# Duplex LC fibre patch cable, OM4

## Who needs it and why
Technicians in data halls link transceivers and patch panels with short two-fibre cables. They swap them live, by feel, in crowded racks.

## Goals
- One cable with a duplex LC plug at each end; transmit meets receive
- Left and right positions can be told apart at a glance
- One hand pushes a pair in, and one finger releases both sides, with 30 N at most and no tools
- Nothing snags neighbouring cables on the way out

## Targets
- Volume: 200,000 cables a year
- Cost: a cheap, everyday item
- Length: at least 1 m, tip to tip
- Each end: at most 13.5 mm wide and 12 mm high; plug and bend protection reach at most 45 mm out of the port
- Pull, as customers test it: 33 N on a latched plug, 50 N on one strand in its plug
- Loss: 0.3 dB at most per connection, after 500 matings
- May be laid at a 40 mm radius
- Indoors, dry, 0 to 60 °C; plastics V-0 at the plug, low-smoke cable jacket

## Must fit
LC ports to IEC 61754-20 (mm):
- Ferrule diameter 1.249, pitch 6.25
- Plug frame 4.47 square, 12.1 enters; port opening 4.69
- Nose bore 3.1, 3.4 deep
- Nose to latch catch 8.6; ferrule tip to catch 10.4 free, 9.9 mated
- Latch width 3.3 at the root, 4.3 at the ears, 2.3 behind; root 5.65 above the underside, ear top 5.05 above the axis
- Ferrule force 5 to 6 N when mated

## Who makes it
A cable-assembly firm with its own plastics shop (moulding, extrusion, welding), metal shop (stamping, machining, wire and cold forming, casting, finishing) and assembly benches. Optical parts, cable and other catalogue goods come from the usual trade suppliers.

## Design

## What the port and the rack ask for

The port fixes the front 12.1 mm of each plug. Behind it I'm free, within 13.5 mm of width and 12 mm of height.

Three loads matter. The ferrule must push with 5 to 6 N after 0.5 mm of retreat. A latched plug must hold 33 N. A strand must hold 50 N in its plug, and none of that may reach the glass.

## Two single plugs in a clip

One wide housing for both fibres would save pieces. But one bad termination would then scrap two, and crossing the fibres would be harder to correct. I use four identical plugs and join each pair with a clip 12.2 mm wide. Its pockets are 4.52 mm square for the 4.47 mm frames, so the plugs stay parallel with 0.05 mm of play.

The cord is a bought zipcord with two 2.0 mm strands: OM4 glass, 0.9 mm buffer, aramid yarn and a low-smoke jacket. A 3.0 mm strand with its marking sleeve would be 3.4 mm thick, leaving only 0.4 mm of wall at the boot's 4.2 mm end. The 2.0 mm strand leaves 0.9 mm.

The strand on the right at one end is on the left at the other. Seen from the noses with the latches up, white sleeves mark the left position and yellow the right, at both ends.

## A ferrule that floats

A bought zirconia ferrule, 6.5 mm long, is pressed into a brass barrel with 4.95 mm left free. The barrel has a 60° cone, a hexagon flange 2.5 mm across flats, and a shank. At rest the spring holds the cone on a matching seat in the housing, which centres the ferrule. On mating it leaves the seat, and the hexagon has 0.075 mm of room on each side, so the port's own sleeve can align the tip.

The spring is 0.4 mm stainless wire, 2.85 mm outside, with 10 active coils. Its rate is Gd⁴/(8D³n) = 70,000 × 0.0256/(8 × 14.7 × 10) = 1.52 N/mm. It is fitted at 7 mm from 10.1 mm free, so after 0.5 mm it gives 3.6 × 1.52 = 5.5 N. The shank meets the rear body after 1 mm. The spring is then 6 mm long, against about 4.8 mm solid.

A PTFE tube in the barrel's tail leads the buffer into the rear body and keeps epoxy off the spring.

## The latch: soft to press, stiff to pull

The latch is moulded with the housing. Its blade is 0.9 mm thick, free from 2.4 mm behind the nose, and rises at 14° from 4 mm on. The stiff lever behind the ears stops when its heel lands on the frame, 2.67 mm down. Taking the bend at mid-blade, about 5.2 mm behind the nose, the ears drop 2.67 × 3.4/8.7 = 1.0 mm.

That turns the lever by about 17°. Over 5.6 mm it strains the blade by 0.30 × 0.9/(2 × 5.6) = 2.4 % on average, and more at the root, where the slot ends in an ellipse to ease the notch.

Under a pull the port's roof props the ears and the blade works as a strut. The ferrule's spring leans on the latch too, so a 33 N pull loads it with 33 + 5.5 = 38.5 N. I estimate that a 0.8 mm blade folds at about 38 N once the polyamide has taken up moisture, just too little. At 0.9 mm it folds at about 38 × (0.9/0.8)³ = 54 N; that costs 2.4 % mean strain instead of 2.1 %, and a heavier trigger. A 0.6 mm blade has 0.30 of the stiffness and would fold well below 33 N.

The port fixes the height of the blade's top, so the slot under its root is only 0.28 mm high, and the mould's steel there is thin.

## One trigger for two latches

Bare latches need two presses, and their rear tips would hook other cables. The clip therefore carries one trigger, 8.6 mm wide, that covers both tips and overlaps them by 1.8 mm.

A straight leaf from the clip's roof has only about 5.2 mm to bend in. A hairpin adds the curl and a free leg in the roof, 7.7 mm in all, and so cuts the mean strain by about a third. I estimate 2 % in the leaf, still to be tested. The leaf is 0.5 mm thick at its root and 0.45 mm at its waist; thinner would not fill in the mould.

## Keeping the pull off the glass

The yarn is crimped on a knurled brass post moulded into the rear body. Crimping the jacket straight onto the buffer would squeeze the fibre, so the post has a 1.65 mm tail that enters the jacket. A stepped sleeve closes on yarn and post at its wide end, and on jacket and tail at its neck.

The rear body snaps into the housing with two keys. At 50 N the plastic in the post's groove carries 50/2.0 mm² = 25 MPa. The keys take the spring's 5.5 N as well, so their faces carry 55.5/2.0 mm² = 28 MPa. The bar behind each housing window is the tightest spot: 28 N over 2.35 mm gives about 33 MPa in bending with its ends held, and up to about 50 MPa if they give. Damp polyamide 6 may yield at that, so the housing must then run further back behind its windows.

A soft boot, 28.5 mm long, limits the bend. Four pairs of cross slits soften its rear part.

## Processes at 800,000 plugs a year

- **Housing, rear body, clip:** injection-moulded V-0 polyamide 6. PEI would stay stiffer in damp air, but it costs more and is harder to fill in walls of about 0.6 mm. Windows, keys and latch lie where the mould halves can form them; core pins form the bores.
- **Boot:** moulded in a V-0 grade of TPE round one tapered pin.
- **Barrel:** turned from hexagon brass bar, which gives the flange its flats. The short ferrule seat is broached and runs out into the wider 1.3 mm bore. Nickel-plated.
- **Post:** turned and knurled in one set-up.
- **Crimp sleeve:** cold-formed brass, annealed so that it closes without cracking.
- **Spring and guide tube:** coiled, and cut from extruded tube.
- **Bought:** zipcord, ferrules, 3.2/1.6 heat-shrink tube, epoxy.

## Order of assembly

1. Cut and split the cord; thread on boots, shrink sleeves and crimp sleeves.
2. Strip the jacket and trim the yarn; thread on rear bodies and springs; strip the fibre.
3. Press ferrule and guide tube into the barrel, inject epoxy, insert the fibre, cure and cleave.
4. Put ferrule and spring into the housing; snap in the rear body.
5. Push the jacket over the tail, spread the yarn, crimp both steps, shrink the sleeve.
6. Polish, inspect, measure the loss.
7. Ahead of the boots but behind the marking sleeves, slip the strands into the clip through the gaps in its underside, slide it forward until it snaps, and push the boots home.

## Check against the brief

- **Volume:** the processes suit it; rates to be tested.
- **Cost:** not costed; pieces and bench time must be added up before the moulds are ordered.
- **Length:** met, about 1.1 m against at least 1 m.
- **Width and height:** met, 12.2 mm and 10.85 mm over the trigger.
- **Reach out of the port:** met, 36.9 mm to the boot's end against 45 mm. The thin marking sleeve runs 23 mm further and bends with the strand.
- **Port sizes:** met at nominal, except that draft narrows the nose bore from 3.1 mm at its mouth to 3.04 mm at its bottom. That and the moulded tolerances are to be tested in ports; if the bore binds, its core pin must be enlarged to 3.1 mm at the bottom.
- **Ferrule force:** met at nominal, 5.5 N. Wire only 0.01 mm thicker would give about 6.1 N, so springs must be gauged at their mated length of 6.5 mm.
- **Polarity and marking:** met.
- **One-hand insertion and release, 30 N:** to be tested; I estimate up to 10 N on the trigger for both latches.
- **Snagging:** latch tips are covered; to be tested in a full rack.
- **33 N latched:** to be tested. I estimate that the blade folds at 54 N in damp polyamide, against a load of 38.5 N, but it depends on the port's roof. At 60 °C damp polyamide keeps only about half its stiffness, so the blade may fold near 27 N; unless a closer sum shows better, the housing needs a stiffer plastic. The test is to be done damp and mated, and must look for cracks at the blade's root after 500 matings.
- **50 N per strand:** to be tested, first at the housing's windows.
- **0.3 dB after 500 matings:** to be tested.
- **40 mm radius:** to be settled with the cord's supplier; the cord must be rated for it.
- **0 to 60 °C:** to be tested, with latch and trigger at both ends of the range.
- **V-0 at the plug:** to be tested. Housing, rear body and clip are of V-0 polyamide. The TPE boot and the polyolefin sleeves are ordered as V-0 grades too, rated at their own walls; whether sleeves only 0.2 mm thick can be had so is to be settled with their supplier.
- **Low-smoke jacket:** asked for in the cord's specification; its supplier has yet to certify it.

Two more points stay open. The clip's snaps are sized for unplugging, not for tugging against closed latches; what they hold is to be worked out, and the pips enlarged if customers pull the 33 N on the clip. And the trigger's lip starts 1.1 mm behind the port's face but swings forward almost that far when pressed; whether it stays clear until both latches let go is to be tested in ports, and if it doesn't, the lip must be set further back.

design.py (build123d, millimetres) builds the pieces and their assembly, and ends with product, the parts list, where each made piece names the folder of its shop programs. Its other words: bodies: what moves as one, the first standing still; joins: how the copies of a body hold; joints: a tree, each at 0 in the pose drawn; flexible: thin and springy; stops: copies that meet at the end of a range; followers: pushed along until they touch; springs: their two ends; cables: drawn only; order: each copy with the way it comes from, and how far; show: about six seconds of the product at work; stands: false if it is held, hung or bolted down; mounted: what a wall, door or bench holds; set: formed after fitting; limbs: a latch, tab or flap that bends as part of its piece; carries: the load of its use; yearly: how many are made in a year; spec: the ratings, loads, sizes and flows of such a product; tools: tool points with their payload.

FILE: design.py
"""Duplex LC/UPC OM4 patch cord. A plug's nose is at y = 0 and points to -y; its latch is on top."""
from math import cos, radians, sin, sqrt, tan

from build123d import *


# LC plug interface, IEC 61754-20
PITCH = 6.25
FRAME, FRAME_R, FRAME_LENGTH = 4.47, 0.4, 12.1
NOSE_BORE, NOSE_DEPTH = 3.1, 3.4
CATCH_Y, TIP_TO_CATCH, MATED_RETREAT = 8.6, 10.4, 0.5
ROOT_WIDTH, EAR_WIDTH, LEVER_WIDTH = 3.3, 4.3, 2.3
ROOT_HEIGHT, EAR_TOP, LATCH_ANGLE = 5.65, 5.05, 14
FERRULE_D, FERRULE_FREE, FERRULE_FACE, FERRULE_BORE = 1.249, 4.95, 0.7, 0.127

DRAFT, FIT, PLAY, CHAMFER, EDGE_R = 0.5, 0.15, 0.05, 0.2, 0.3  # FIT: the room in moulded fits and behind snaps

# Housing
ROOT_Y, BEND_Y, BEND_R, RAMP_Y, RAMP_R = 1.2, 4, 6, 6.6, 1.5
EAR_Y, EAR_R, EAR_THICK, EAR_WIDE_Y = 8, 0.8, 0.7, 7.6
HOOK_Y, LEVER_TOP, HEEL_Y, HEEL_Z = 13.1, 6.4, 13.9, 4.9
FLEX_Y, FLEX_RUN, BLADE = 3.1, 0.7, 0.9  # the slot under the blade runs on into the root
BEAK_Y, BEAK_Z, HOOK_GAP = 15, 6.1, 0.15  # the hook's beak lies under the trigger
LUG_OUT, LUG_HEIGHT = 0.65, 1.4
PIP_Y, PIP_WIDTH, PIP_Z, PIP_OUT = 18.5, 1.4, -1, 0.5
HOUSING_LENGTH, ARM_Y, SOCKET, THROAT_D, FUNNEL, FUNNEL_ANGLE = 19.5, 14.7, 3.2, 2.2, 0.5, 15

# Ferrule assembly and spring
FERRULE_LENGTH, FERRULE_LEAD, FERRULE_GRIP, TRAVEL = 6.5, 0.08, 0.02, 1
BARREL_FACE_D, CONE_ANGLE, HEX_AF, FLANGE_LENGTH = 1.8, 30, 2.5, 3
SHANK_D, GUIDE_HOLE, GUIDE_DEPTH = 1.95, 1.3, 3.5
GUIDE_D, GUIDE_WALL, GUIDE_LENGTH = 1.4, 0.15, 8  # pressed into the barrel
WIRE, SPRING_D, COILS, SPRING_FITTED, SPRING_FREE = 0.4, 2.85, 10, 7, 10.1  # 5.5 N when mated

# Rear body and crimp
BODY_BORE, SPIGOT_D, SPIGOT_LENGTH, BARB_Y, BARB = 1.6, 4, 2.5, 1.2, 0.2
KEY_Y, KEY_LENGTH, KEY_WIDTH, KEY_OUT = 17, 1.2, 2.2, 0.5
POST_Y, POST_D, POST_BORE, KNURL_LENGTH, TAIL_D, TAIL_LENGTH = 19.9, 2.8, 1, 6.7, 1.65, 3
ANCHOR_GROOVE, YARN_GROOVE, GROOVE_WIDTH, GROOVE_D = 1, 4.4, 1.1, 2.3
CRIMP_BORE, NECK_BORE, CRIMP_WALL, CRIMP_LENGTH, BEAD = 3.2, 2.4, 0.3, 9, 0.15  # before crimping
YARN, JACKET_CRIMPED = 0.04, 0.2  # as the crimp squeezes them; the jacket's wall is 0.3

# Duplex clip
CLIP_Y, CLIP_LENGTH, CLIP_WIDTH, CLIP_HEIGHT, CLIP_R, WALL_DROP = 14.5, 6, 12.2, 6, 0.9, 1.8
TRIGGER_WIDTH, TRIGGER_ANGLE, LIP_Y, LIP_Z, LIP_THICK, CROWN_Y = 8.6, 30, 13.2, 7.3, 0.55, 14.4
LEAF_ROOT, LEAF_WAIST, WAIST_Y, CURL_Y, CURL_R = 0.5, 0.45, 15.8, 19.9, 0.3
LEG_Y, LEG_SLIT, LEG_ROOM = 18.8, 0.4, 1  # a thinner leaf won't fill, so the roof's rear is slit free to bend with it
SOLE_WIDTH, TRIGGER_SWING, LATCH_SWING = 6.5, 18.7, 14

# Boot and shrink sleeve
BOOT_END, BOOT_D, BOOT_TAPER_Y, BOOT_END_D, BOOT_BLEND = 49, 5.4, 37, 4.2, 100
BOOT_SOCKET, BOOT_LEAD = 3.8, 0.3  # stretched 5% on the spigot
SLIT_Y, SLIT_PITCH, SLIT_STAGGER, SLIT_WIDTH, SLIT_LAND = 38.7, 4.6, 1.5, 0.3, 2.4
SLEEVE_END, SLEEVE_WALL, SLEEVE_BEND_R, SPLAY, SHRINK_GRIP = 72, 0.2, 60, 3, 0.09

CORD_D = 2
BUFFER_D, GLASS_D = 0.9, 0.125
END_SPACING, SPLIT_X, SPLIT_Y, SPLIT_Z, LOOP_X, LOOP_Y, LOOP_R = 160, 2, 115, 1.5, -79.3, 174.5, 79.5
# Degrees round the loop, distance outside its circle, and height
LOOP = [(0, 4.7, 1), (30, 4.5, 1), (60, 4.2, 1), (90, 4.2, 1.2), (115, 2.5, 3), (145, 0.5, 3), (180, 0.5, 3), (205, 0.5, 3),
        *[(angle, 0.3, 1) for angle in range(240, 361, 30)], *[(angle, -0.3, 1) for angle in range(390, 541, 30)]]

# Places that follow from the sizes
TOP = FRAME / 2
AXIS_Z = CLIP_HEIGHT / 2
ROOT_TOP = ROOT_HEIGHT - TOP
TIP_Y = CATCH_Y - TIP_TO_CATCH
BARREL_Y = TIP_Y + FERRULE_FREE
SHANK_LENGTH = SPRING_FITTED - TRAVEL
BARREL_LENGTH = FLANGE_LENGTH + SHANK_LENGTH
SEAT_D, SEAT_DEPTH = FERRULE_D - FERRULE_GRIP, FERRULE_LENGTH - FERRULE_FREE
SPRING_Y = BARREL_Y + FLANGE_LENGTH
HEX_END = SPRING_Y - PLAY
GUIDE_Y = BARREL_Y + BARREL_LENGTH - GUIDE_DEPTH
BODY_Y = SPRING_Y + SPRING_FITTED
TAIL_Z = KNURL_LENGTH + (POST_D - TAIL_D) / 2
POST_LENGTH = TAIL_Z + TAIL_LENGTH
JACKET_Y = POST_Y + TAIL_Z
BOOT_Y = CLIP_Y + CLIP_LENGTH
CRIMP_Y = BOOT_Y + SPIGOT_LENGTH
SLEEVE_Y = JACKET_Y + CHAMFER
STEP_Z, NECK_Z, TAIL_END_Z = POST_Y + KNURL_LENGTH + CHAMFER - CRIMP_Y, SLEEVE_Y - CRIMP_Y, POST_Y + POST_LENGTH - CRIMP_Y
CURL_Z = AXIS_Z + CURL_R
ENDS = [0, -END_SPACING]
PLUGS = [x + side * PITCH / 2 for x in ENDS for side in (-1, 1)]
UPRIGHT = (Align.CENTER, Align.CENTER, Align.MIN)


def rise(run, angle):
    return run * tan(radians(angle))


def across(y):
    """The plane across the plug at y; its normal points to the rear."""
    return Plane((0, y, 0), x_dir=(1, 0, 0), z_dir=(0, 1, 0))


def on_axis(x, y, turn=0):
    """Lays a piece that is built along z on a plug's axis."""
    return Pos(x, y, AXIS_Z) * Rot(-90, 0, turn)


def under_trigger(y):
    """The height of the trigger's underside over the plugs' axes."""
    return CURL_Z + CURL_R / cos(radians(TRIGGER_ANGLE)) + rise(CURL_Y - y, TRIGGER_ANGLE)


def blend(sketch, radii):
    """Rounds a sketch's corners, each with its radius."""
    for corner, radius in radii.items():
        fillet(sketch.vertices().sort_by_distance(corner)[0], radius)


def barbed(d):
    """Radius and length along the spigot, or along the boot's socket, from the barb's foot to the end of its ramp."""
    return [(d / 2, BARB_Y), (d / 2 + BARB, BARB_Y), (BOOT_SOCKET / 2, SPIGOT_LENGTH)]


def turned(outside, inside):
    """A sleeve round z, from the radii and heights of its outside and its bore."""
    with BuildPart() as piece:
        with BuildSketch(Plane.XZ):
            Polygon(*outside, *inside[::-1], align=None)
        revolve(axis=Axis.Z)
    return piece.part


def tube(d, wall, length):
    with BuildPart() as piece:
        with BuildSketch():
            Circle(d / 2)
            Circle(d / 2 - wall, mode=Mode.SUBTRACT)
        extrude(amount=length)
    return piece.part


def nose_room():
    """The bore that takes the port's sleeve holder."""
    with BuildPart() as room:
        with Locations(across(0)):
            Cone(NOSE_BORE / 2, NOSE_BORE / 2 - rise(NOSE_DEPTH, DRAFT), NOSE_DEPTH, align=UPRIGHT)
    return room.part


def housing_room():
    """Cone seat, hexagon pocket with its funnel, square chamber for spring and rear body, and the slot that leaves two spring arms."""
    chamber = SOCKET - 2 * rise(BODY_Y - HEX_END, DRAFT)
    mouth_r = (SOCKET - FIT) / 2
    cone_y = BARREL_Y + (THROAT_D - BARREL_FACE_D) / 2 / tan(radians(CONE_ANGLE))
    with BuildPart() as room:
        with BuildSketch(across(NOSE_DEPTH)):
            RegularPolygon((HEX_AF + FIT) / 2, 6, major_radius=False)
        extrude(amount=HEX_END - NOSE_DEPTH)
        # The funnel turns the barrel's flange into line
        with BuildSketch(across(HEX_END - FUNNEL)):
            RegularPolygon((HEX_AF + FIT) / 2, 6, major_radius=False)
        extrude(amount=FUNNEL, taper=-FUNNEL_ANGLE)
        with BuildSketch():
            Polygon((0, NOSE_DEPTH), (THROAT_D / 2, NOSE_DEPTH), (THROAT_D / 2, cone_y),
                    (mouth_r, cone_y + (mouth_r - THROAT_D / 2) / tan(radians(CONE_ANGLE))), (mouth_r, HEX_END), (0, HEX_END), align=None)
        revolve(axis=Axis.Y, mode=Mode.INTERSECT)
        with BuildSketch(across(HEX_END)):
            RectangleRounded(chamber, chamber, EDGE_R)
        extrude(amount=ARM_Y - HEX_END, taper=-DRAFT)
        with BuildSketch(across(ARM_Y)):
            Rectangle(SOCKET + 2 * rise(ARM_Y - BODY_Y, DRAFT), FRAME)
        extrude(amount=HOUSING_LENGTH - ARM_Y, taper=-DRAFT)
    return room.part


def make_housing():
    slot_top = ROOT_TOP - BLADE
    root, bend, under_bend = (ROOT_Y, ROOT_TOP), (BEND_Y, ROOT_TOP), (BEND_Y, slot_top)
    ramp, ear, catch = (RAMP_Y, ROOT_TOP + rise(RAMP_Y - BEND_Y, LATCH_ANGLE)), (EAR_Y, EAR_TOP), (CATCH_Y, EAR_TOP)
    under_catch, heel = (CATCH_Y, slot_top + rise(CATCH_Y - BEND_Y, LATCH_ANGLE)), (HEEL_Y, HEEL_Z)
    hook, beak = ((y, under_trigger(y) - HOOK_GAP) for y in (HOOK_Y, BEAK_Y))
    with BuildPart() as housing:
        # Frame of the LC plug, IEC 61754-20
        with BuildSketch(across(0)):
            RectangleRounded(FRAME, FRAME, FRAME_R)
        extrude(amount=HOUSING_LENGTH)
        chamfer(housing.faces().sort_by(Axis.Y)[0].edges(), CHAMFER)
        # The clip sits between the lugs and the ramped pips
        with Locations((0, FRAME_LENGTH, -TOP)):
            Box(FRAME + 2 * LUG_OUT, CLIP_Y - FRAME_LENGTH, LUG_HEIGHT, align=(Align.CENTER, Align.MIN, Align.MIN))
        with BuildSketch(Plane.XY.offset(PIP_Z)):
            Polygon((0, PIP_Y), (TOP + PIP_OUT, PIP_Y), (TOP + PIP_OUT, PIP_Y + CHAMFER), (TOP, HOUSING_LENGTH), (0, HOUSING_LENGTH), align=None)
            mirror(about=Plane.YZ)
        extrude(amount=PIP_WIDTH / 2, both=True)
        # Latch: root and springy blade; the slot ends in an ellipse, which eases the notch
        with BuildSketch(Plane.YZ) as blade:
            Polygon((ROOT_Y, TOP), (FLEX_Y, TOP), (FLEX_Y, slot_top), under_bend, under_catch, catch, ear, ramp, bend, root, align=None)
            blend(blade, {root: FRAME_R, bend: BEND_R, under_bend: BEND_R, ramp: RAMP_R, ear: EAR_R})
            with Locations((FLEX_Y, (TOP + slot_top) / 2)):
                Ellipse(FLEX_RUN, (slot_top - TOP) / 2, mode=Mode.SUBTRACT)
        extrude(amount=ROOT_WIDTH / 2, both=True)
        # Ears: they rise and widen from the ramp to the square catch
        with BuildPart():
            with BuildSketch(Plane.YZ) as ears:
                Polygon(ramp, (CATCH_Y, EAR_TOP - EAR_THICK), catch, ear, align=None)
                blend(ears, {ear: EAR_R})
            extrude(amount=EAR_WIDTH / 2, both=True)
            with BuildSketch():
                Polygon((0, RAMP_Y), (ROOT_WIDTH / 2 - CHAMFER, RAMP_Y), (EAR_WIDTH / 2, EAR_WIDE_Y), (EAR_WIDTH / 2, CATCH_Y), (0, CATCH_Y), align=None)
                mirror(about=Plane.YZ)
            extrude(amount=EAR_TOP, mode=Mode.INTERSECT)
        # Stiff lever: the trigger presses its hook until its heel lands on the frame; the beak keeps the trigger from dropping behind the hook
        with BuildSketch(Plane.YZ) as lever:
            Polygon(under_catch, heel, (HEEL_Y, BEAK_Z - CHAMFER), (BEAK_Y, BEAK_Z), beak, hook, (HOOK_Y, LEVER_TOP), catch, align=None)
            blend(lever, {heel: EDGE_R, hook: EDGE_R})
        extrude(amount=LEVER_WIDTH / 2, both=True)
        add([nose_room(), housing_room()], mode=Mode.SUBTRACT)
        # Windows for the rear body's keys
        with Locations((0, KEY_Y + KEY_LENGTH, 0)):
            Box(FRAME, KEY_LENGTH + FIT, KEY_WIDTH + FIT, align=(Align.CENTER, Align.MAX, Align.CENTER), mode=Mode.SUBTRACT)
    return housing.part


def make_ferrule():
    # LC ferrule, IEC 61754-20; its tip, polished to a dome after assembly, is drawn flat
    with BuildPart() as ferrule:
        Cylinder(FERRULE_D / 2, FERRULE_LENGTH, align=UPRIGHT)
        chamfer(ferrule.edges().filter_by(GeomType.CIRCLE).sort_by(Axis.Z)[0], (FERRULE_D - FERRULE_FACE) / 2)
        chamfer(ferrule.edges().filter_by(GeomType.CIRCLE).sort_by(Axis.Z)[-1], FERRULE_LEAD)
        Hole(FERRULE_BORE / 2)
    return ferrule.part


def make_barrel():
    """Cone, hexagon flange, and a shank that guides the spring and stops on the rear body.
    The ferrule is pressed to its free length in the short seat; the bore behind takes epoxy, buffer and guide tube."""
    with BuildPart() as barrel:
        with BuildSketch():
            RegularPolygon(HEX_AF / 2, 6, major_radius=False)
        extrude(amount=BARREL_LENGTH)
        with BuildSketch(Plane.XZ):
            Polygon((SEAT_D / 2, 0), (BARREL_FACE_D / 2, 0), (BARREL_FACE_D / 2 + rise(FLANGE_LENGTH, CONE_ANGLE), FLANGE_LENGTH),
                    (SHANK_D / 2, FLANGE_LENGTH), (SHANK_D / 2, BARREL_LENGTH), (GUIDE_HOLE / 2, BARREL_LENGTH), (GUIDE_HOLE / 2, SEAT_DEPTH),
                    (SEAT_D / 2, SEAT_DEPTH), align=None)
        revolve(axis=Axis.Z, mode=Mode.INTERSECT)
    return barrel.part


def make_guide_tube():
    return tube(GUIDE_D, GUIDE_WALL, GUIDE_LENGTH)


def make_spring():
    # The coil is drawn as its envelope
    return tube(SPRING_D, WIRE, SPRING_FITTED)


def make_crimp_post():
    """Knurl and groove lock it in the rear body, knurl and second groove hold the yarn, and the tail backs the jacket from inside."""
    # The knurl is drawn plain
    with BuildPart() as post:
        with BuildSketch(Plane.XZ):
            Polygon((0, 0), (POST_D / 2, 0), (POST_D / 2, KNURL_LENGTH), (TAIL_D / 2, TAIL_Z), (TAIL_D / 2, POST_LENGTH - 2 * CHAMFER),
                    (TAIL_D / 2 - CHAMFER / 2, POST_LENGTH), (0, POST_LENGTH), align=None)
        revolve(axis=Axis.Z)
        with BuildSketch(Plane.XZ):
            with Locations((GROOVE_D / 2, ANCHOR_GROOVE), (GROOVE_D / 2, YARN_GROOVE)):
                Rectangle(POST_D, GROOVE_WIDTH, align=Align.MIN)
        revolve(axis=Axis.Z, mode=Mode.SUBTRACT)
        Hole(POST_BORE / 2)
    return post.part


def body_room():
    """The rear body's bore, in which the guide tube slides."""
    with BuildPart() as room:
        with Locations(across(0)):
            Cone(BODY_BORE / 2, BODY_BORE / 2 - rise(POST_Y - BODY_Y, DRAFT), POST_Y - BODY_Y, align=UPRIGHT)
    return room.part


def make_rear_body():
    """Its front face is the spring's seat and the barrel's stop."""
    nose, key_x, key_y = SOCKET - FIT, SOCKET / 2 + KEY_OUT, KEY_Y - BODY_Y
    tongue_y, flange_y, spigot_y = ARM_Y + FIT - BODY_Y, HOUSING_LENGTH + FIT - BODY_Y, BOOT_Y - BODY_Y
    with BuildPart() as body:
        with BuildSketch(across(0)):
            RectangleRounded(nose, nose, FRAME_R)
        extrude(amount=tongue_y)
        # The tongue fills the housing's slot, and so backs the arms that carry the pips
        with BuildSketch(across(tongue_y)):
            Rectangle(SOCKET, FRAME)
        extrude(amount=flange_y - tongue_y)
        with BuildSketch(across(flange_y)):
            RectangleRounded(FRAME, FRAME, FRAME_R)
        extrude(amount=spigot_y - flange_y)
        # Barbed spigot for the boot
        with BuildSketch(Plane((0, spigot_y, 0))):
            Polygon((0, 0), (SPIGOT_D / 2, 0), *barbed(SPIGOT_D), (0, SPIGOT_LENGTH), align=None)
        revolve(axis=Axis.Y)
        # Ramped keys snap into the housing's windows
        with BuildSketch():
            Polygon((0, key_y), (SOCKET / 2, key_y), (key_x, key_y + KEY_LENGTH - CHAMFER), (key_x, key_y + KEY_LENGTH),
                    (0, key_y + KEY_LENGTH), align=None)
            mirror(about=Plane.YZ)
        extrude(amount=KEY_WIDTH / 2, both=True)
        add(body_room(), mode=Mode.SUBTRACT)
        with Locations(across(POST_Y - BODY_Y)):
            add(make_crimp_post(), mode=Mode.SUBTRACT)
            Cylinder(POST_BORE / 2, POST_LENGTH, align=UPRIGHT, mode=Mode.SUBTRACT)
    return body.part


def crimp_sleeve_blank():
    """Before crimping: a wide end for post and yarn, and a neck for the jacket."""
    bore = [(CRIMP_BORE / 2, 0), (CRIMP_BORE / 2, STEP_Z), (NECK_BORE / 2, NECK_Z), (NECK_BORE / 2, CRIMP_LENGTH)]
    return turned([(r + CRIMP_WALL, z) for r, z in bore], bore)


def crimped(bore, places):
    """The outside of a length of the crimp sleeve that had this bore, where it is closed to these radii."""
    return [(sqrt(r**2 + CRIMP_WALL * (bore + CRIMP_WALL)), z) for r, z in places]


def neck_bore():
    """The neck is closed on the jacket over the post's tail; its end stays wide, as a ridge for the shrink sleeve."""
    closed = TAIL_D / 2 + JACKET_CRIMPED
    return [(closed, NECK_Z), (closed, TAIL_END_Z - 2 * CHAMFER), (NECK_BORE / 2, TAIL_END_Z), (NECK_BORE / 2, CRIMP_LENGTH)]


def make_crimp_sleeve():
    """As crimped: closed on the yarn, with a bead in the post's groove, and on the jacket."""
    groove, closed = POST_Y + YARN_GROOVE - CRIMP_Y, POST_D / 2 + YARN
    wide = [(closed, 0), (closed, groove), (closed - BEAD, groove + 2 * BEAD), (closed - BEAD, groove + GROOVE_WIDTH - 2 * BEAD),
            (closed, groove + GROOVE_WIDTH), (closed, STEP_Z)]
    return turned(crimped(CRIMP_BORE, wide) + crimped(NECK_BORE, neck_bore()), wide + neck_bore())


def tail_path(start):
    """A strand's way from y = start to its sleeve's end, in the sleeve's axes: straight through the boot, then bent toward +x."""
    with BuildLine(Plane.XZ) as path:
        straight = Line((0, start - SLEEVE_Y), (0, BOOT_END - SLEEVE_Y))
        bend = JernArc(straight @ 1, straight % 1, SLEEVE_BEND_R, -SPLAY)
        Line(bend @ 1, bend @ 1 + (bend % 1) * (SLEEVE_END - BOOT_END - bend.length))
    return path.wire()


def make_shrink_sleeve():
    """As shrunk on the crimp sleeve's neck, over its ridge, and on the jacket."""
    inside = [(r - SHRINK_GRIP / 2, z - NECK_Z) for r, z in crimped(NECK_BORE, neck_bore())]
    inside.append((CORD_D / 2, inside[-1][1] + CORD_D / 2))
    with BuildPart() as sleeve:
        add(turned([(r + SLEEVE_WALL, z) for r, z in inside], inside))
        sweep(sleeve.faces().sort_by(Axis.Z)[-1], tail_path(SLEEVE_Y + inside[-1][1]))
    return sleeve.part


def boot_room():
    """A lead-in, a socket that grips the spigot behind its barb, then a bore that tapers over the crimp and closes on the shrink sleeve."""
    length = BOOT_END - BOOT_Y
    with BuildPart() as room:
        with BuildSketch(Plane.XZ):
            Polygon((0, 0), (BOOT_SOCKET / 2 + BOOT_LEAD, 0), (BOOT_SOCKET / 2, BOOT_LEAD), *barbed(BOOT_SOCKET),
                    (BOOT_SOCKET / 2 - CHAMFER, SPIGOT_LENGTH + CRIMP_LENGTH), (CORD_D / 2 + SLEEVE_WALL, length), (0, length), align=None)
        revolve(axis=Axis.Z)
    return room.part


def make_boot():
    length = BOOT_END - BOOT_Y
    with BuildPart() as boot:
        with BuildSketch(Plane.XZ) as outline:
            Polygon((0, 0), (BOOT_D / 2, 0), (BOOT_D / 2, BOOT_TAPER_Y - BOOT_Y), (BOOT_END_D / 2, length), (0, length), align=None)
            fillet(outline.vertices().group_by(Axis.Y)[-1].sort_by(Axis.X)[-1], EDGE_R)
            fillet(outline.vertices().group_by(Axis.X)[-1].sort_by(Axis.Y)[-1], BOOT_BLEND)
        revolve(axis=Axis.Z)
        add(boot_room(), mode=Mode.SUBTRACT)
        # Pairs of cross slits: above and below, then at the sides
        for stagger, start in ((0, 90), (SLIT_STAGGER, 0)):
            with Locations(*[(0, 0, SLIT_Y - BOOT_Y + stagger + k * SLIT_PITCH) for k in range(2)]):
                with PolarLocations(SLIT_LAND / 2, 2, start):
                    Box(BOOT_D, BOOT_D, SLIT_WIDTH, align=(Align.MIN, Align.CENTER, Align.CENTER), mode=Mode.SUBTRACT)
    return boot.part

def trigger_outline():
    """In y and z: from the curl up the leaf's back, round the crossbar and down the underside; then from the curl along the leg into the roof, and back."""
    lean = radians(TRIGGER_ANGLE)
    back, throat = ((CURL_Y + r * sin(lean), CURL_Z + r * cos(lean)) for r in (CURL_R + LEAF_ROOT, CURL_R))
    leaf = [back, (WAIST_Y, under_trigger(WAIST_Y) + LEAF_WAIST / cos(lean)), (CROWN_Y, LIP_Z + LIP_THICK), (LIP_Y, LIP_Z + LIP_THICK),
            (LIP_Y, LIP_Z), ((under_trigger(0) - LIP_Z) / tan(lean), LIP_Z), throat]
    leg = [(CURL_Y, AXIS_Z), (CLIP_Y, AXIS_Z), (LEG_Y, TOP + PLAY), (LEG_Y, AXIS_Z - LEAF_ROOT), (CURL_Y, AXIS_Z - LEAF_ROOT)]
    return [[(y - CLIP_Y, z) for y, z in corners] for corners in (leaf, leg)]

def clip_room():
    """Two close pockets that keep the plugs parallel, with grooves in the web between them that let the inner pips pass."""
    with BuildPart() as room:
        with BuildSketch(across(CLIP_LENGTH)):
            with GridLocations(PITCH, 0, 2, 1):
                RectangleRounded(FRAME + PLAY, FRAME + PLAY, FRAME_R)
        extrude(amount=-CLIP_LENGTH)
        with BuildSketch(across(CLIP_LENGTH)):
            with Locations((0, -PIP_Z)), GridLocations(PITCH - FRAME, 0, 2, 1):
                Rectangle(2 * PIP_OUT + PLAY, PIP_WIDTH + FIT)
        extrude(amount=-CLIP_LENGTH, taper=-DRAFT)
    return room.part


def make_clip():
    notch_y, notch_z = PIP_Y - FIT - CLIP_Y, PIP_Z + PIP_WIDTH / 2 + FIT
    leaf, leg = trigger_outline()
    back, waist, crown, lip_top, lip, knee, throat = leaf
    with BuildPart() as clip:
        with BuildSketch(across(0)):
            RectangleRounded(CLIP_WIDTH, CLIP_HEIGHT, CLIP_R)
        extrude(amount=CLIP_LENGTH, taper=DRAFT)
        add(clip_room(), mode=Mode.SUBTRACT)
        # The side walls hang free: they spring over the pips, and the cord slips in below them
        with BuildSketch(Plane.YZ.offset(SOLE_WIDTH / 2)):
            Polygon((0, -AXIS_Z), (CLIP_LENGTH, -AXIS_Z), (CLIP_LENGTH, notch_z), (notch_y, notch_z), (notch_y, -WALL_DROP),
                    (0, -WALL_DROP), align=None)
        mirror(extrude(amount=FRAME, mode=Mode.SUBTRACT), Plane.YZ, mode=Mode.SUBTRACT)
        # Trigger: a hairpin of leaf, curl and leg; the leg is free of walls and web, between slits with round ends
        with BuildSketch(Plane.XY.offset(TOP - LEG_ROOM)):
            with Locations((0, LEG_Y - CLIP_Y)):
                Rectangle(TRIGGER_WIDTH + 2 * LEG_SLIT, CLIP_LENGTH, align=(Align.CENTER, Align.MIN))
                with GridLocations(TRIGGER_WIDTH + LEG_SLIT, 0, 2, 1):
                    Circle(LEG_SLIT / 2)
        extrude(amount=AXIS_Z, mode=Mode.SUBTRACT)
        with BuildSketch(Plane.YZ) as trigger:
            with BuildLine():
                Polyline(leaf)
                RadiusArc(throat, leg[0], CURL_R)
                Polyline(leg)
                RadiusArc(back, leg[-1], CURL_R + LEAF_ROOT)
            make_face()
            blend(trigger, {waist: BEND_R / 2, crown: LIP_THICK, lip_top: EDGE_R, lip: CHAMFER, knee: EDGE_R, leg[-2]: CHAMFER})
        extrude(amount=TRIGGER_WIDTH / 2, both=True)
    return clip.part


if __name__ == "__main__":
    housing, ferrule, barrel, guide_tube, spring = make_housing(), make_ferrule(), make_barrel(), make_guide_tube(), make_spring()
    rear_body, crimp_post, crimp_sleeve = make_rear_body(), make_crimp_post(), make_crimp_sleeve()
    sleeve, boot, clip = make_shrink_sleeve(), make_boot(), make_clip()
    assembly = Compound(children=[
        *[Pos(x, 0, AXIS_Z) * housing for x in PLUGS],  # Housing
        *[on_axis(x, TIP_Y) * ferrule for x in PLUGS],  # Ferrule
        *[on_axis(x, BARREL_Y) * barrel for x in PLUGS],  # Barrel
        *[on_axis(x, GUIDE_Y) * guide_tube for x in PLUGS],  # Guide tube
        *[on_axis(x, SPRING_Y) * spring for x in PLUGS],  # Spring
        *[Pos(x, BODY_Y, AXIS_Z) * rear_body for x in PLUGS],  # Rear body
        *[on_axis(x, POST_Y) * crimp_post for x in PLUGS],  # Crimp post
        *[on_axis(x, CRIMP_Y) * crimp_sleeve for x in PLUGS],  # Crimp sleeve
        *[on_axis(x - PITCH / 2, SLEEVE_Y) * sleeve for x in ENDS],  # White sleeve
        *[on_axis(x + PITCH / 2, SLEEVE_Y, 180) * sleeve for x in ENDS],  # Yellow sleeve
        *[on_axis(x, BOOT_Y) * boot for x in PLUGS],  # Boot
        *[Pos(x, CLIP_Y, AXIS_Z) * clip for x in ENDS],  # Duplex clip
    ])

PINK = "#e0627f plastic"
REAR, FRONT = [0, 1, 0], [0, -1, 0]
PLUG_X = dict(enumerate(PLUGS, 1))
END_OF = {1: 1, 2: 1, 3: 2, 4: 2}
SLEEVES = {n: f"{'White' if n % 2 else 'Yellow'} sleeve-{e}" for n, e in END_OF.items()}


def plug_steps(n):
    # Boot, sleeves, rear body and spring are threaded on the strand first, and the fibre is bonded before the plug is closed
    return [
        {"group": f"ferrule {n}", "steps": [{"put": [f"Barrel-{n}"]}, {"put": [f"Ferrule-{n}"], "from": FRONT, "travel": 5},
                                           {"put": [f"Guide tube-{n}"], "from": REAR, "travel": 5}]},
        # The rear body is not pushed on: it is injected round the post in its mould
        {"group": f"rear body {n}", "steps": [{"put": [f"Crimp post-{n}"]}, {"put": [f"Rear body-{n}"], "from": FRONT, "travel": 5}]},
        {"group": f"plug {n}", "steps": [{"put": [f"Housing-{n}"]}, {"put": [f"@ferrule {n}"], "from": REAR, "travel": 25},
                                        {"put": [f"Spring-{n}"], "from": REAR, "travel": 15},
                                        {"put": [f"@rear body {n}"], "from": REAR, "travel": 10},
                                        {"put": [f"Crimp sleeve-{n}"], "from": REAR, "travel": 10},
                                        {"put": [SLEEVES[n]], "from": REAR, "travel": 5}]}]


def end_steps(e):
    """Two plugs are built and crimped, the clip slides on from behind, and the boots are pushed home."""
    # The clip first takes the strands through its side gaps, ahead of the boots
    pair = [n for n in END_OF if END_OF[n] == e]
    return [*plug_steps(pair[0]), *plug_steps(pair[1]), {"put": [f"@plug {n}" for n in pair], "from": FRONT, "travel": 80},
            {"put": [f"Duplex clip-{e}"], "from": REAR, "travel": 62},
            *[{"put": [f"Boot-{n}"], "from": REAR, "travel": 55} for n in pair]]


def strand(side):
    """One strand of the zipcord. The outer one (side 1) is right at one end and left at the other, so that transmit meets receive."""
    path, shift = tail_path(JACKET_Y), side * CORD_D / 2
    near = on_axis(side * PITCH / 2, SLEEVE_Y, 90 + 90 * side) * path
    far = on_axis(-END_SPACING - side * PITCH / 2, SLEEVE_Y, 90 - 90 * side) * path
    loop = [((Rot(Z=angle) * Pos(LOOP_R + out + shift, 0, z)).position + (LOOP_X, LOOP_Y), Vector(0, 1).rotate(Axis.Z, angle))
            for angle, out, z in LOOP]
    marks = [*[(near @ t, near % t) for t in (0, 0.5, 1)], ((SPLIT_X + shift, SPLIT_Y, SPLIT_Z), (loop[0][0] - near @ 1).normalized()), *loop,
             ((-END_SPACING - shift, SPLIT_Y, SPLIT_Z), (far @ 1 - loop[-1][0]).normalized()), *[(far @ t, -(far % t)) for t in (1, 0.5, 0)]]
    return {"d": CORD_D, "finish": "#e85f8a plastic", "through": [["cord", list(at), list(way)] for at, way in marks]}


def fibre(n):
    """The bare glass, bonded in the ferrule, and its buffer, which slides into the loose jacket."""
    # Both run on through the strand, with the aramid yarn; there only the jacket is drawn
    tip, seat, jacket = ([PLUG_X[n], y, AXIS_Z] for y in (TIP_Y, TIP_Y + FERRULE_LENGTH, JACKET_Y))
    return [{"d": GLASS_D, "finish": "clear", "through": [[f"ferrule {n}", tip, REAR], [f"ferrule {n}", seat, REAR]]},
            {"d": BUFFER_D, "finish": "white plastic", "through": [[f"ferrule {n}", seat, REAR], ["cord", jacket, REAR]]}]


def move(joint, numbers, to, seconds):
    return {"move": {f"{joint} {n}": to for n in numbers}, "seconds": seconds}


product = {
    "name": "Duplex LC/UPC OM4 fibre patch cord",
    "yearly": 200000,
    "pieces": {
        "Housing": {"folder": "housing", "material": "PA6 V0", "finish": PINK},
        "Ferrule": {"bought": "LC multimode ferrule 1.25 x 6.5", "material": "zirconia ceramic", "finish": "white ceramic", "grams": 0.05},
        "Barrel": {"folder": "barrel", "material": "brass C360", "finish": "nickel"},
        "Guide tube": {"folder": "guide_tube", "material": "PTFE", "finish": "white plastic"},
        "Spring": {"folder": "spring", "material": "stainless steel 304", "finish": "stainless steel"},
        "Rear body": {"folder": "rear_body", "material": "PA6 V0", "finish": PINK},
        "Crimp post": {"folder": "crimp_post", "material": "brass C360", "finish": "brass"},
        "Crimp sleeve": {"folder": "crimp_sleeve", "material": "brass C260", "finish": "brass", "set": True},
        "White sleeve": {"bought": "heat-shrink tube 3.2/1.6, white", "material": "polyolefin", "finish": "#e8e4e0 plastic", "grams": 0.06, "flexible": True},
        "Yellow sleeve": {"bought": "heat-shrink tube 3.2/1.6, yellow", "material": "polyolefin", "finish": "#e6c845 plastic", "grams": 0.06, "flexible": True},
        "Boot": {"folder": "boot", "material": "TPE", "finish": PINK},  # a V-0 grade
        "Duplex clip": {"folder": "duplex_clip", "material": "PA6 V0", "finish": PINK},
    },
    # Epoxy fills the barrel and bonds fibre, buffer and ferrule; it is not drawn
    "bodies": {"cord": [], **{f"ferrule {n}": [f"Ferrule-{n}", f"Barrel-{n}", f"Guide tube-{n}"] for n in PLUG_X}},
    "joins": [join for n, e in END_OF.items() for join in (
        [f"Ferrule-{n}", f"Barrel-{n}", "press"], [f"Guide tube-{n}", f"Barrel-{n}", "press"],
        [f"Rear body-{n}", f"Crimp post-{n}", "overmould"], [f"Rear body-{n}", f"Housing-{n}", "snap"],
        [f"Crimp sleeve-{n}", f"Crimp post-{n}", "crimp"],  # yarn and jacket are trapped between the two; the yarn is not drawn
        # "press": the sleeve is shrunk on by heat, and the boot is stretched over its barb
        [SLEEVES[n], f"Crimp sleeve-{n}", "press"], [f"Boot-{n}", f"Rear body-{n}", "press"],
        [f"Duplex clip-{e}", f"Housing-{n}", "snap"])],
    "joints": [{"name": f"retreat {n}", "type": "slide", "on": "cord", "moves": f"ferrule {n}", "at": [x, SPRING_Y, AXIS_Z],
                "axis": REAR, "range": [0, TRAVEL]} for n, x in PLUG_X.items()],
    "stops": [stop for n in PLUG_X for stop in (
        {"joint": f"retreat {n}", "at": 0, "between": [f"Barrel-{n}", f"Housing-{n}"]},
        {"joint": f"retreat {n}", "at": TRAVEL, "between": [f"Barrel-{n}", f"Rear body-{n}"]},
        {"joint": f"latch {n}", "at": LATCH_SWING, "between": [f"latch {n}", f"Housing-{n}"]})],
    "springs": [{"copy": f"Spring-{n}", "from": [f"ferrule {n}", [x, SPRING_Y, AXIS_Z]], "to": ["cord", [x, BODY_Y, AXIS_Z]]}
                for n, x in PLUG_X.items()],
    # Latch and trigger bend along their length; each is taken as hinged at its root
    "limbs": [
        *[{"name": f"latch {n}", "of": f"Housing-{n}", "box": [[-TOP, FLEX_Y, TOP + CHAMFER], [TOP, WAIST_Y, LIP_Z]],
           "at": [x, FLEX_Y, AXIS_Z + ROOT_TOP - BLADE / 2], "axis": [-1, 0, 0], "range": [0, LATCH_SWING]} for n, x in PLUG_X.items()],
        *[{"name": f"trigger {e}", "of": f"Duplex clip-{e}",
           "box": [[-PITCH, -CLIP_LENGTH, CURL_Z], [PITCH, 2 * CLIP_LENGTH, LIP_Z + 2 * LIP_THICK]],
           "at": [x, CURL_Y + CURL_R + LEAF_ROOT / 2, AXIS_Z + CURL_Z], "axis": [1, 0, 0], "range": [0, TRIGGER_SWING]}
          for e, x in enumerate(ENDS, 1)]],
    "followers": [{"joint": f"latch {n}", "between": [f"latch {n}", f"trigger {e}"], "toward": -1} for n, e in END_OF.items()],
    "cables": [strand(1), strand(-1), *[cable for n in PLUG_X for cable in fibre(n)]],
    "order": [*end_steps(1), *end_steps(2)],
    # "mounted": in service the housings are latched in ports, which are not drawn; unplugged, the cord lies loose and joins the two ends
    "stands": False, "mounted": [f"Housing-{n}" for n in PLUG_X],
    "carries": [{"on": ["Crimp sleeve-1"], "newtons": 50, "way": REAR}],
    "show": [move("trigger", (1, 2), TRIGGER_SWING, 1), move("retreat", PLUG_X, MATED_RETREAT, 1), move("trigger", (1, 2), 0, 1),
             move("trigger", (1, 2), TRIGGER_SWING, 1), move("retreat", PLUG_X, 0, 1), move("trigger", (1, 2), 0, 1)],
    "spec": {"mates": [["Housing-1", "LC duplex plug"]],
             "swap": {"pull": REAR, "grip": "Duplex clip-1", "release": "trigger 1", "tools": False},
             "work": [{"drive": "trigger 1", "by": "finger", "out": "latch 1", "travel": LATCH_ANGLE}],
             "loads": [{"joint": "trigger 1", "newtons": 30}, {"joint": "retreat 1", "newtons": 50}]},
}
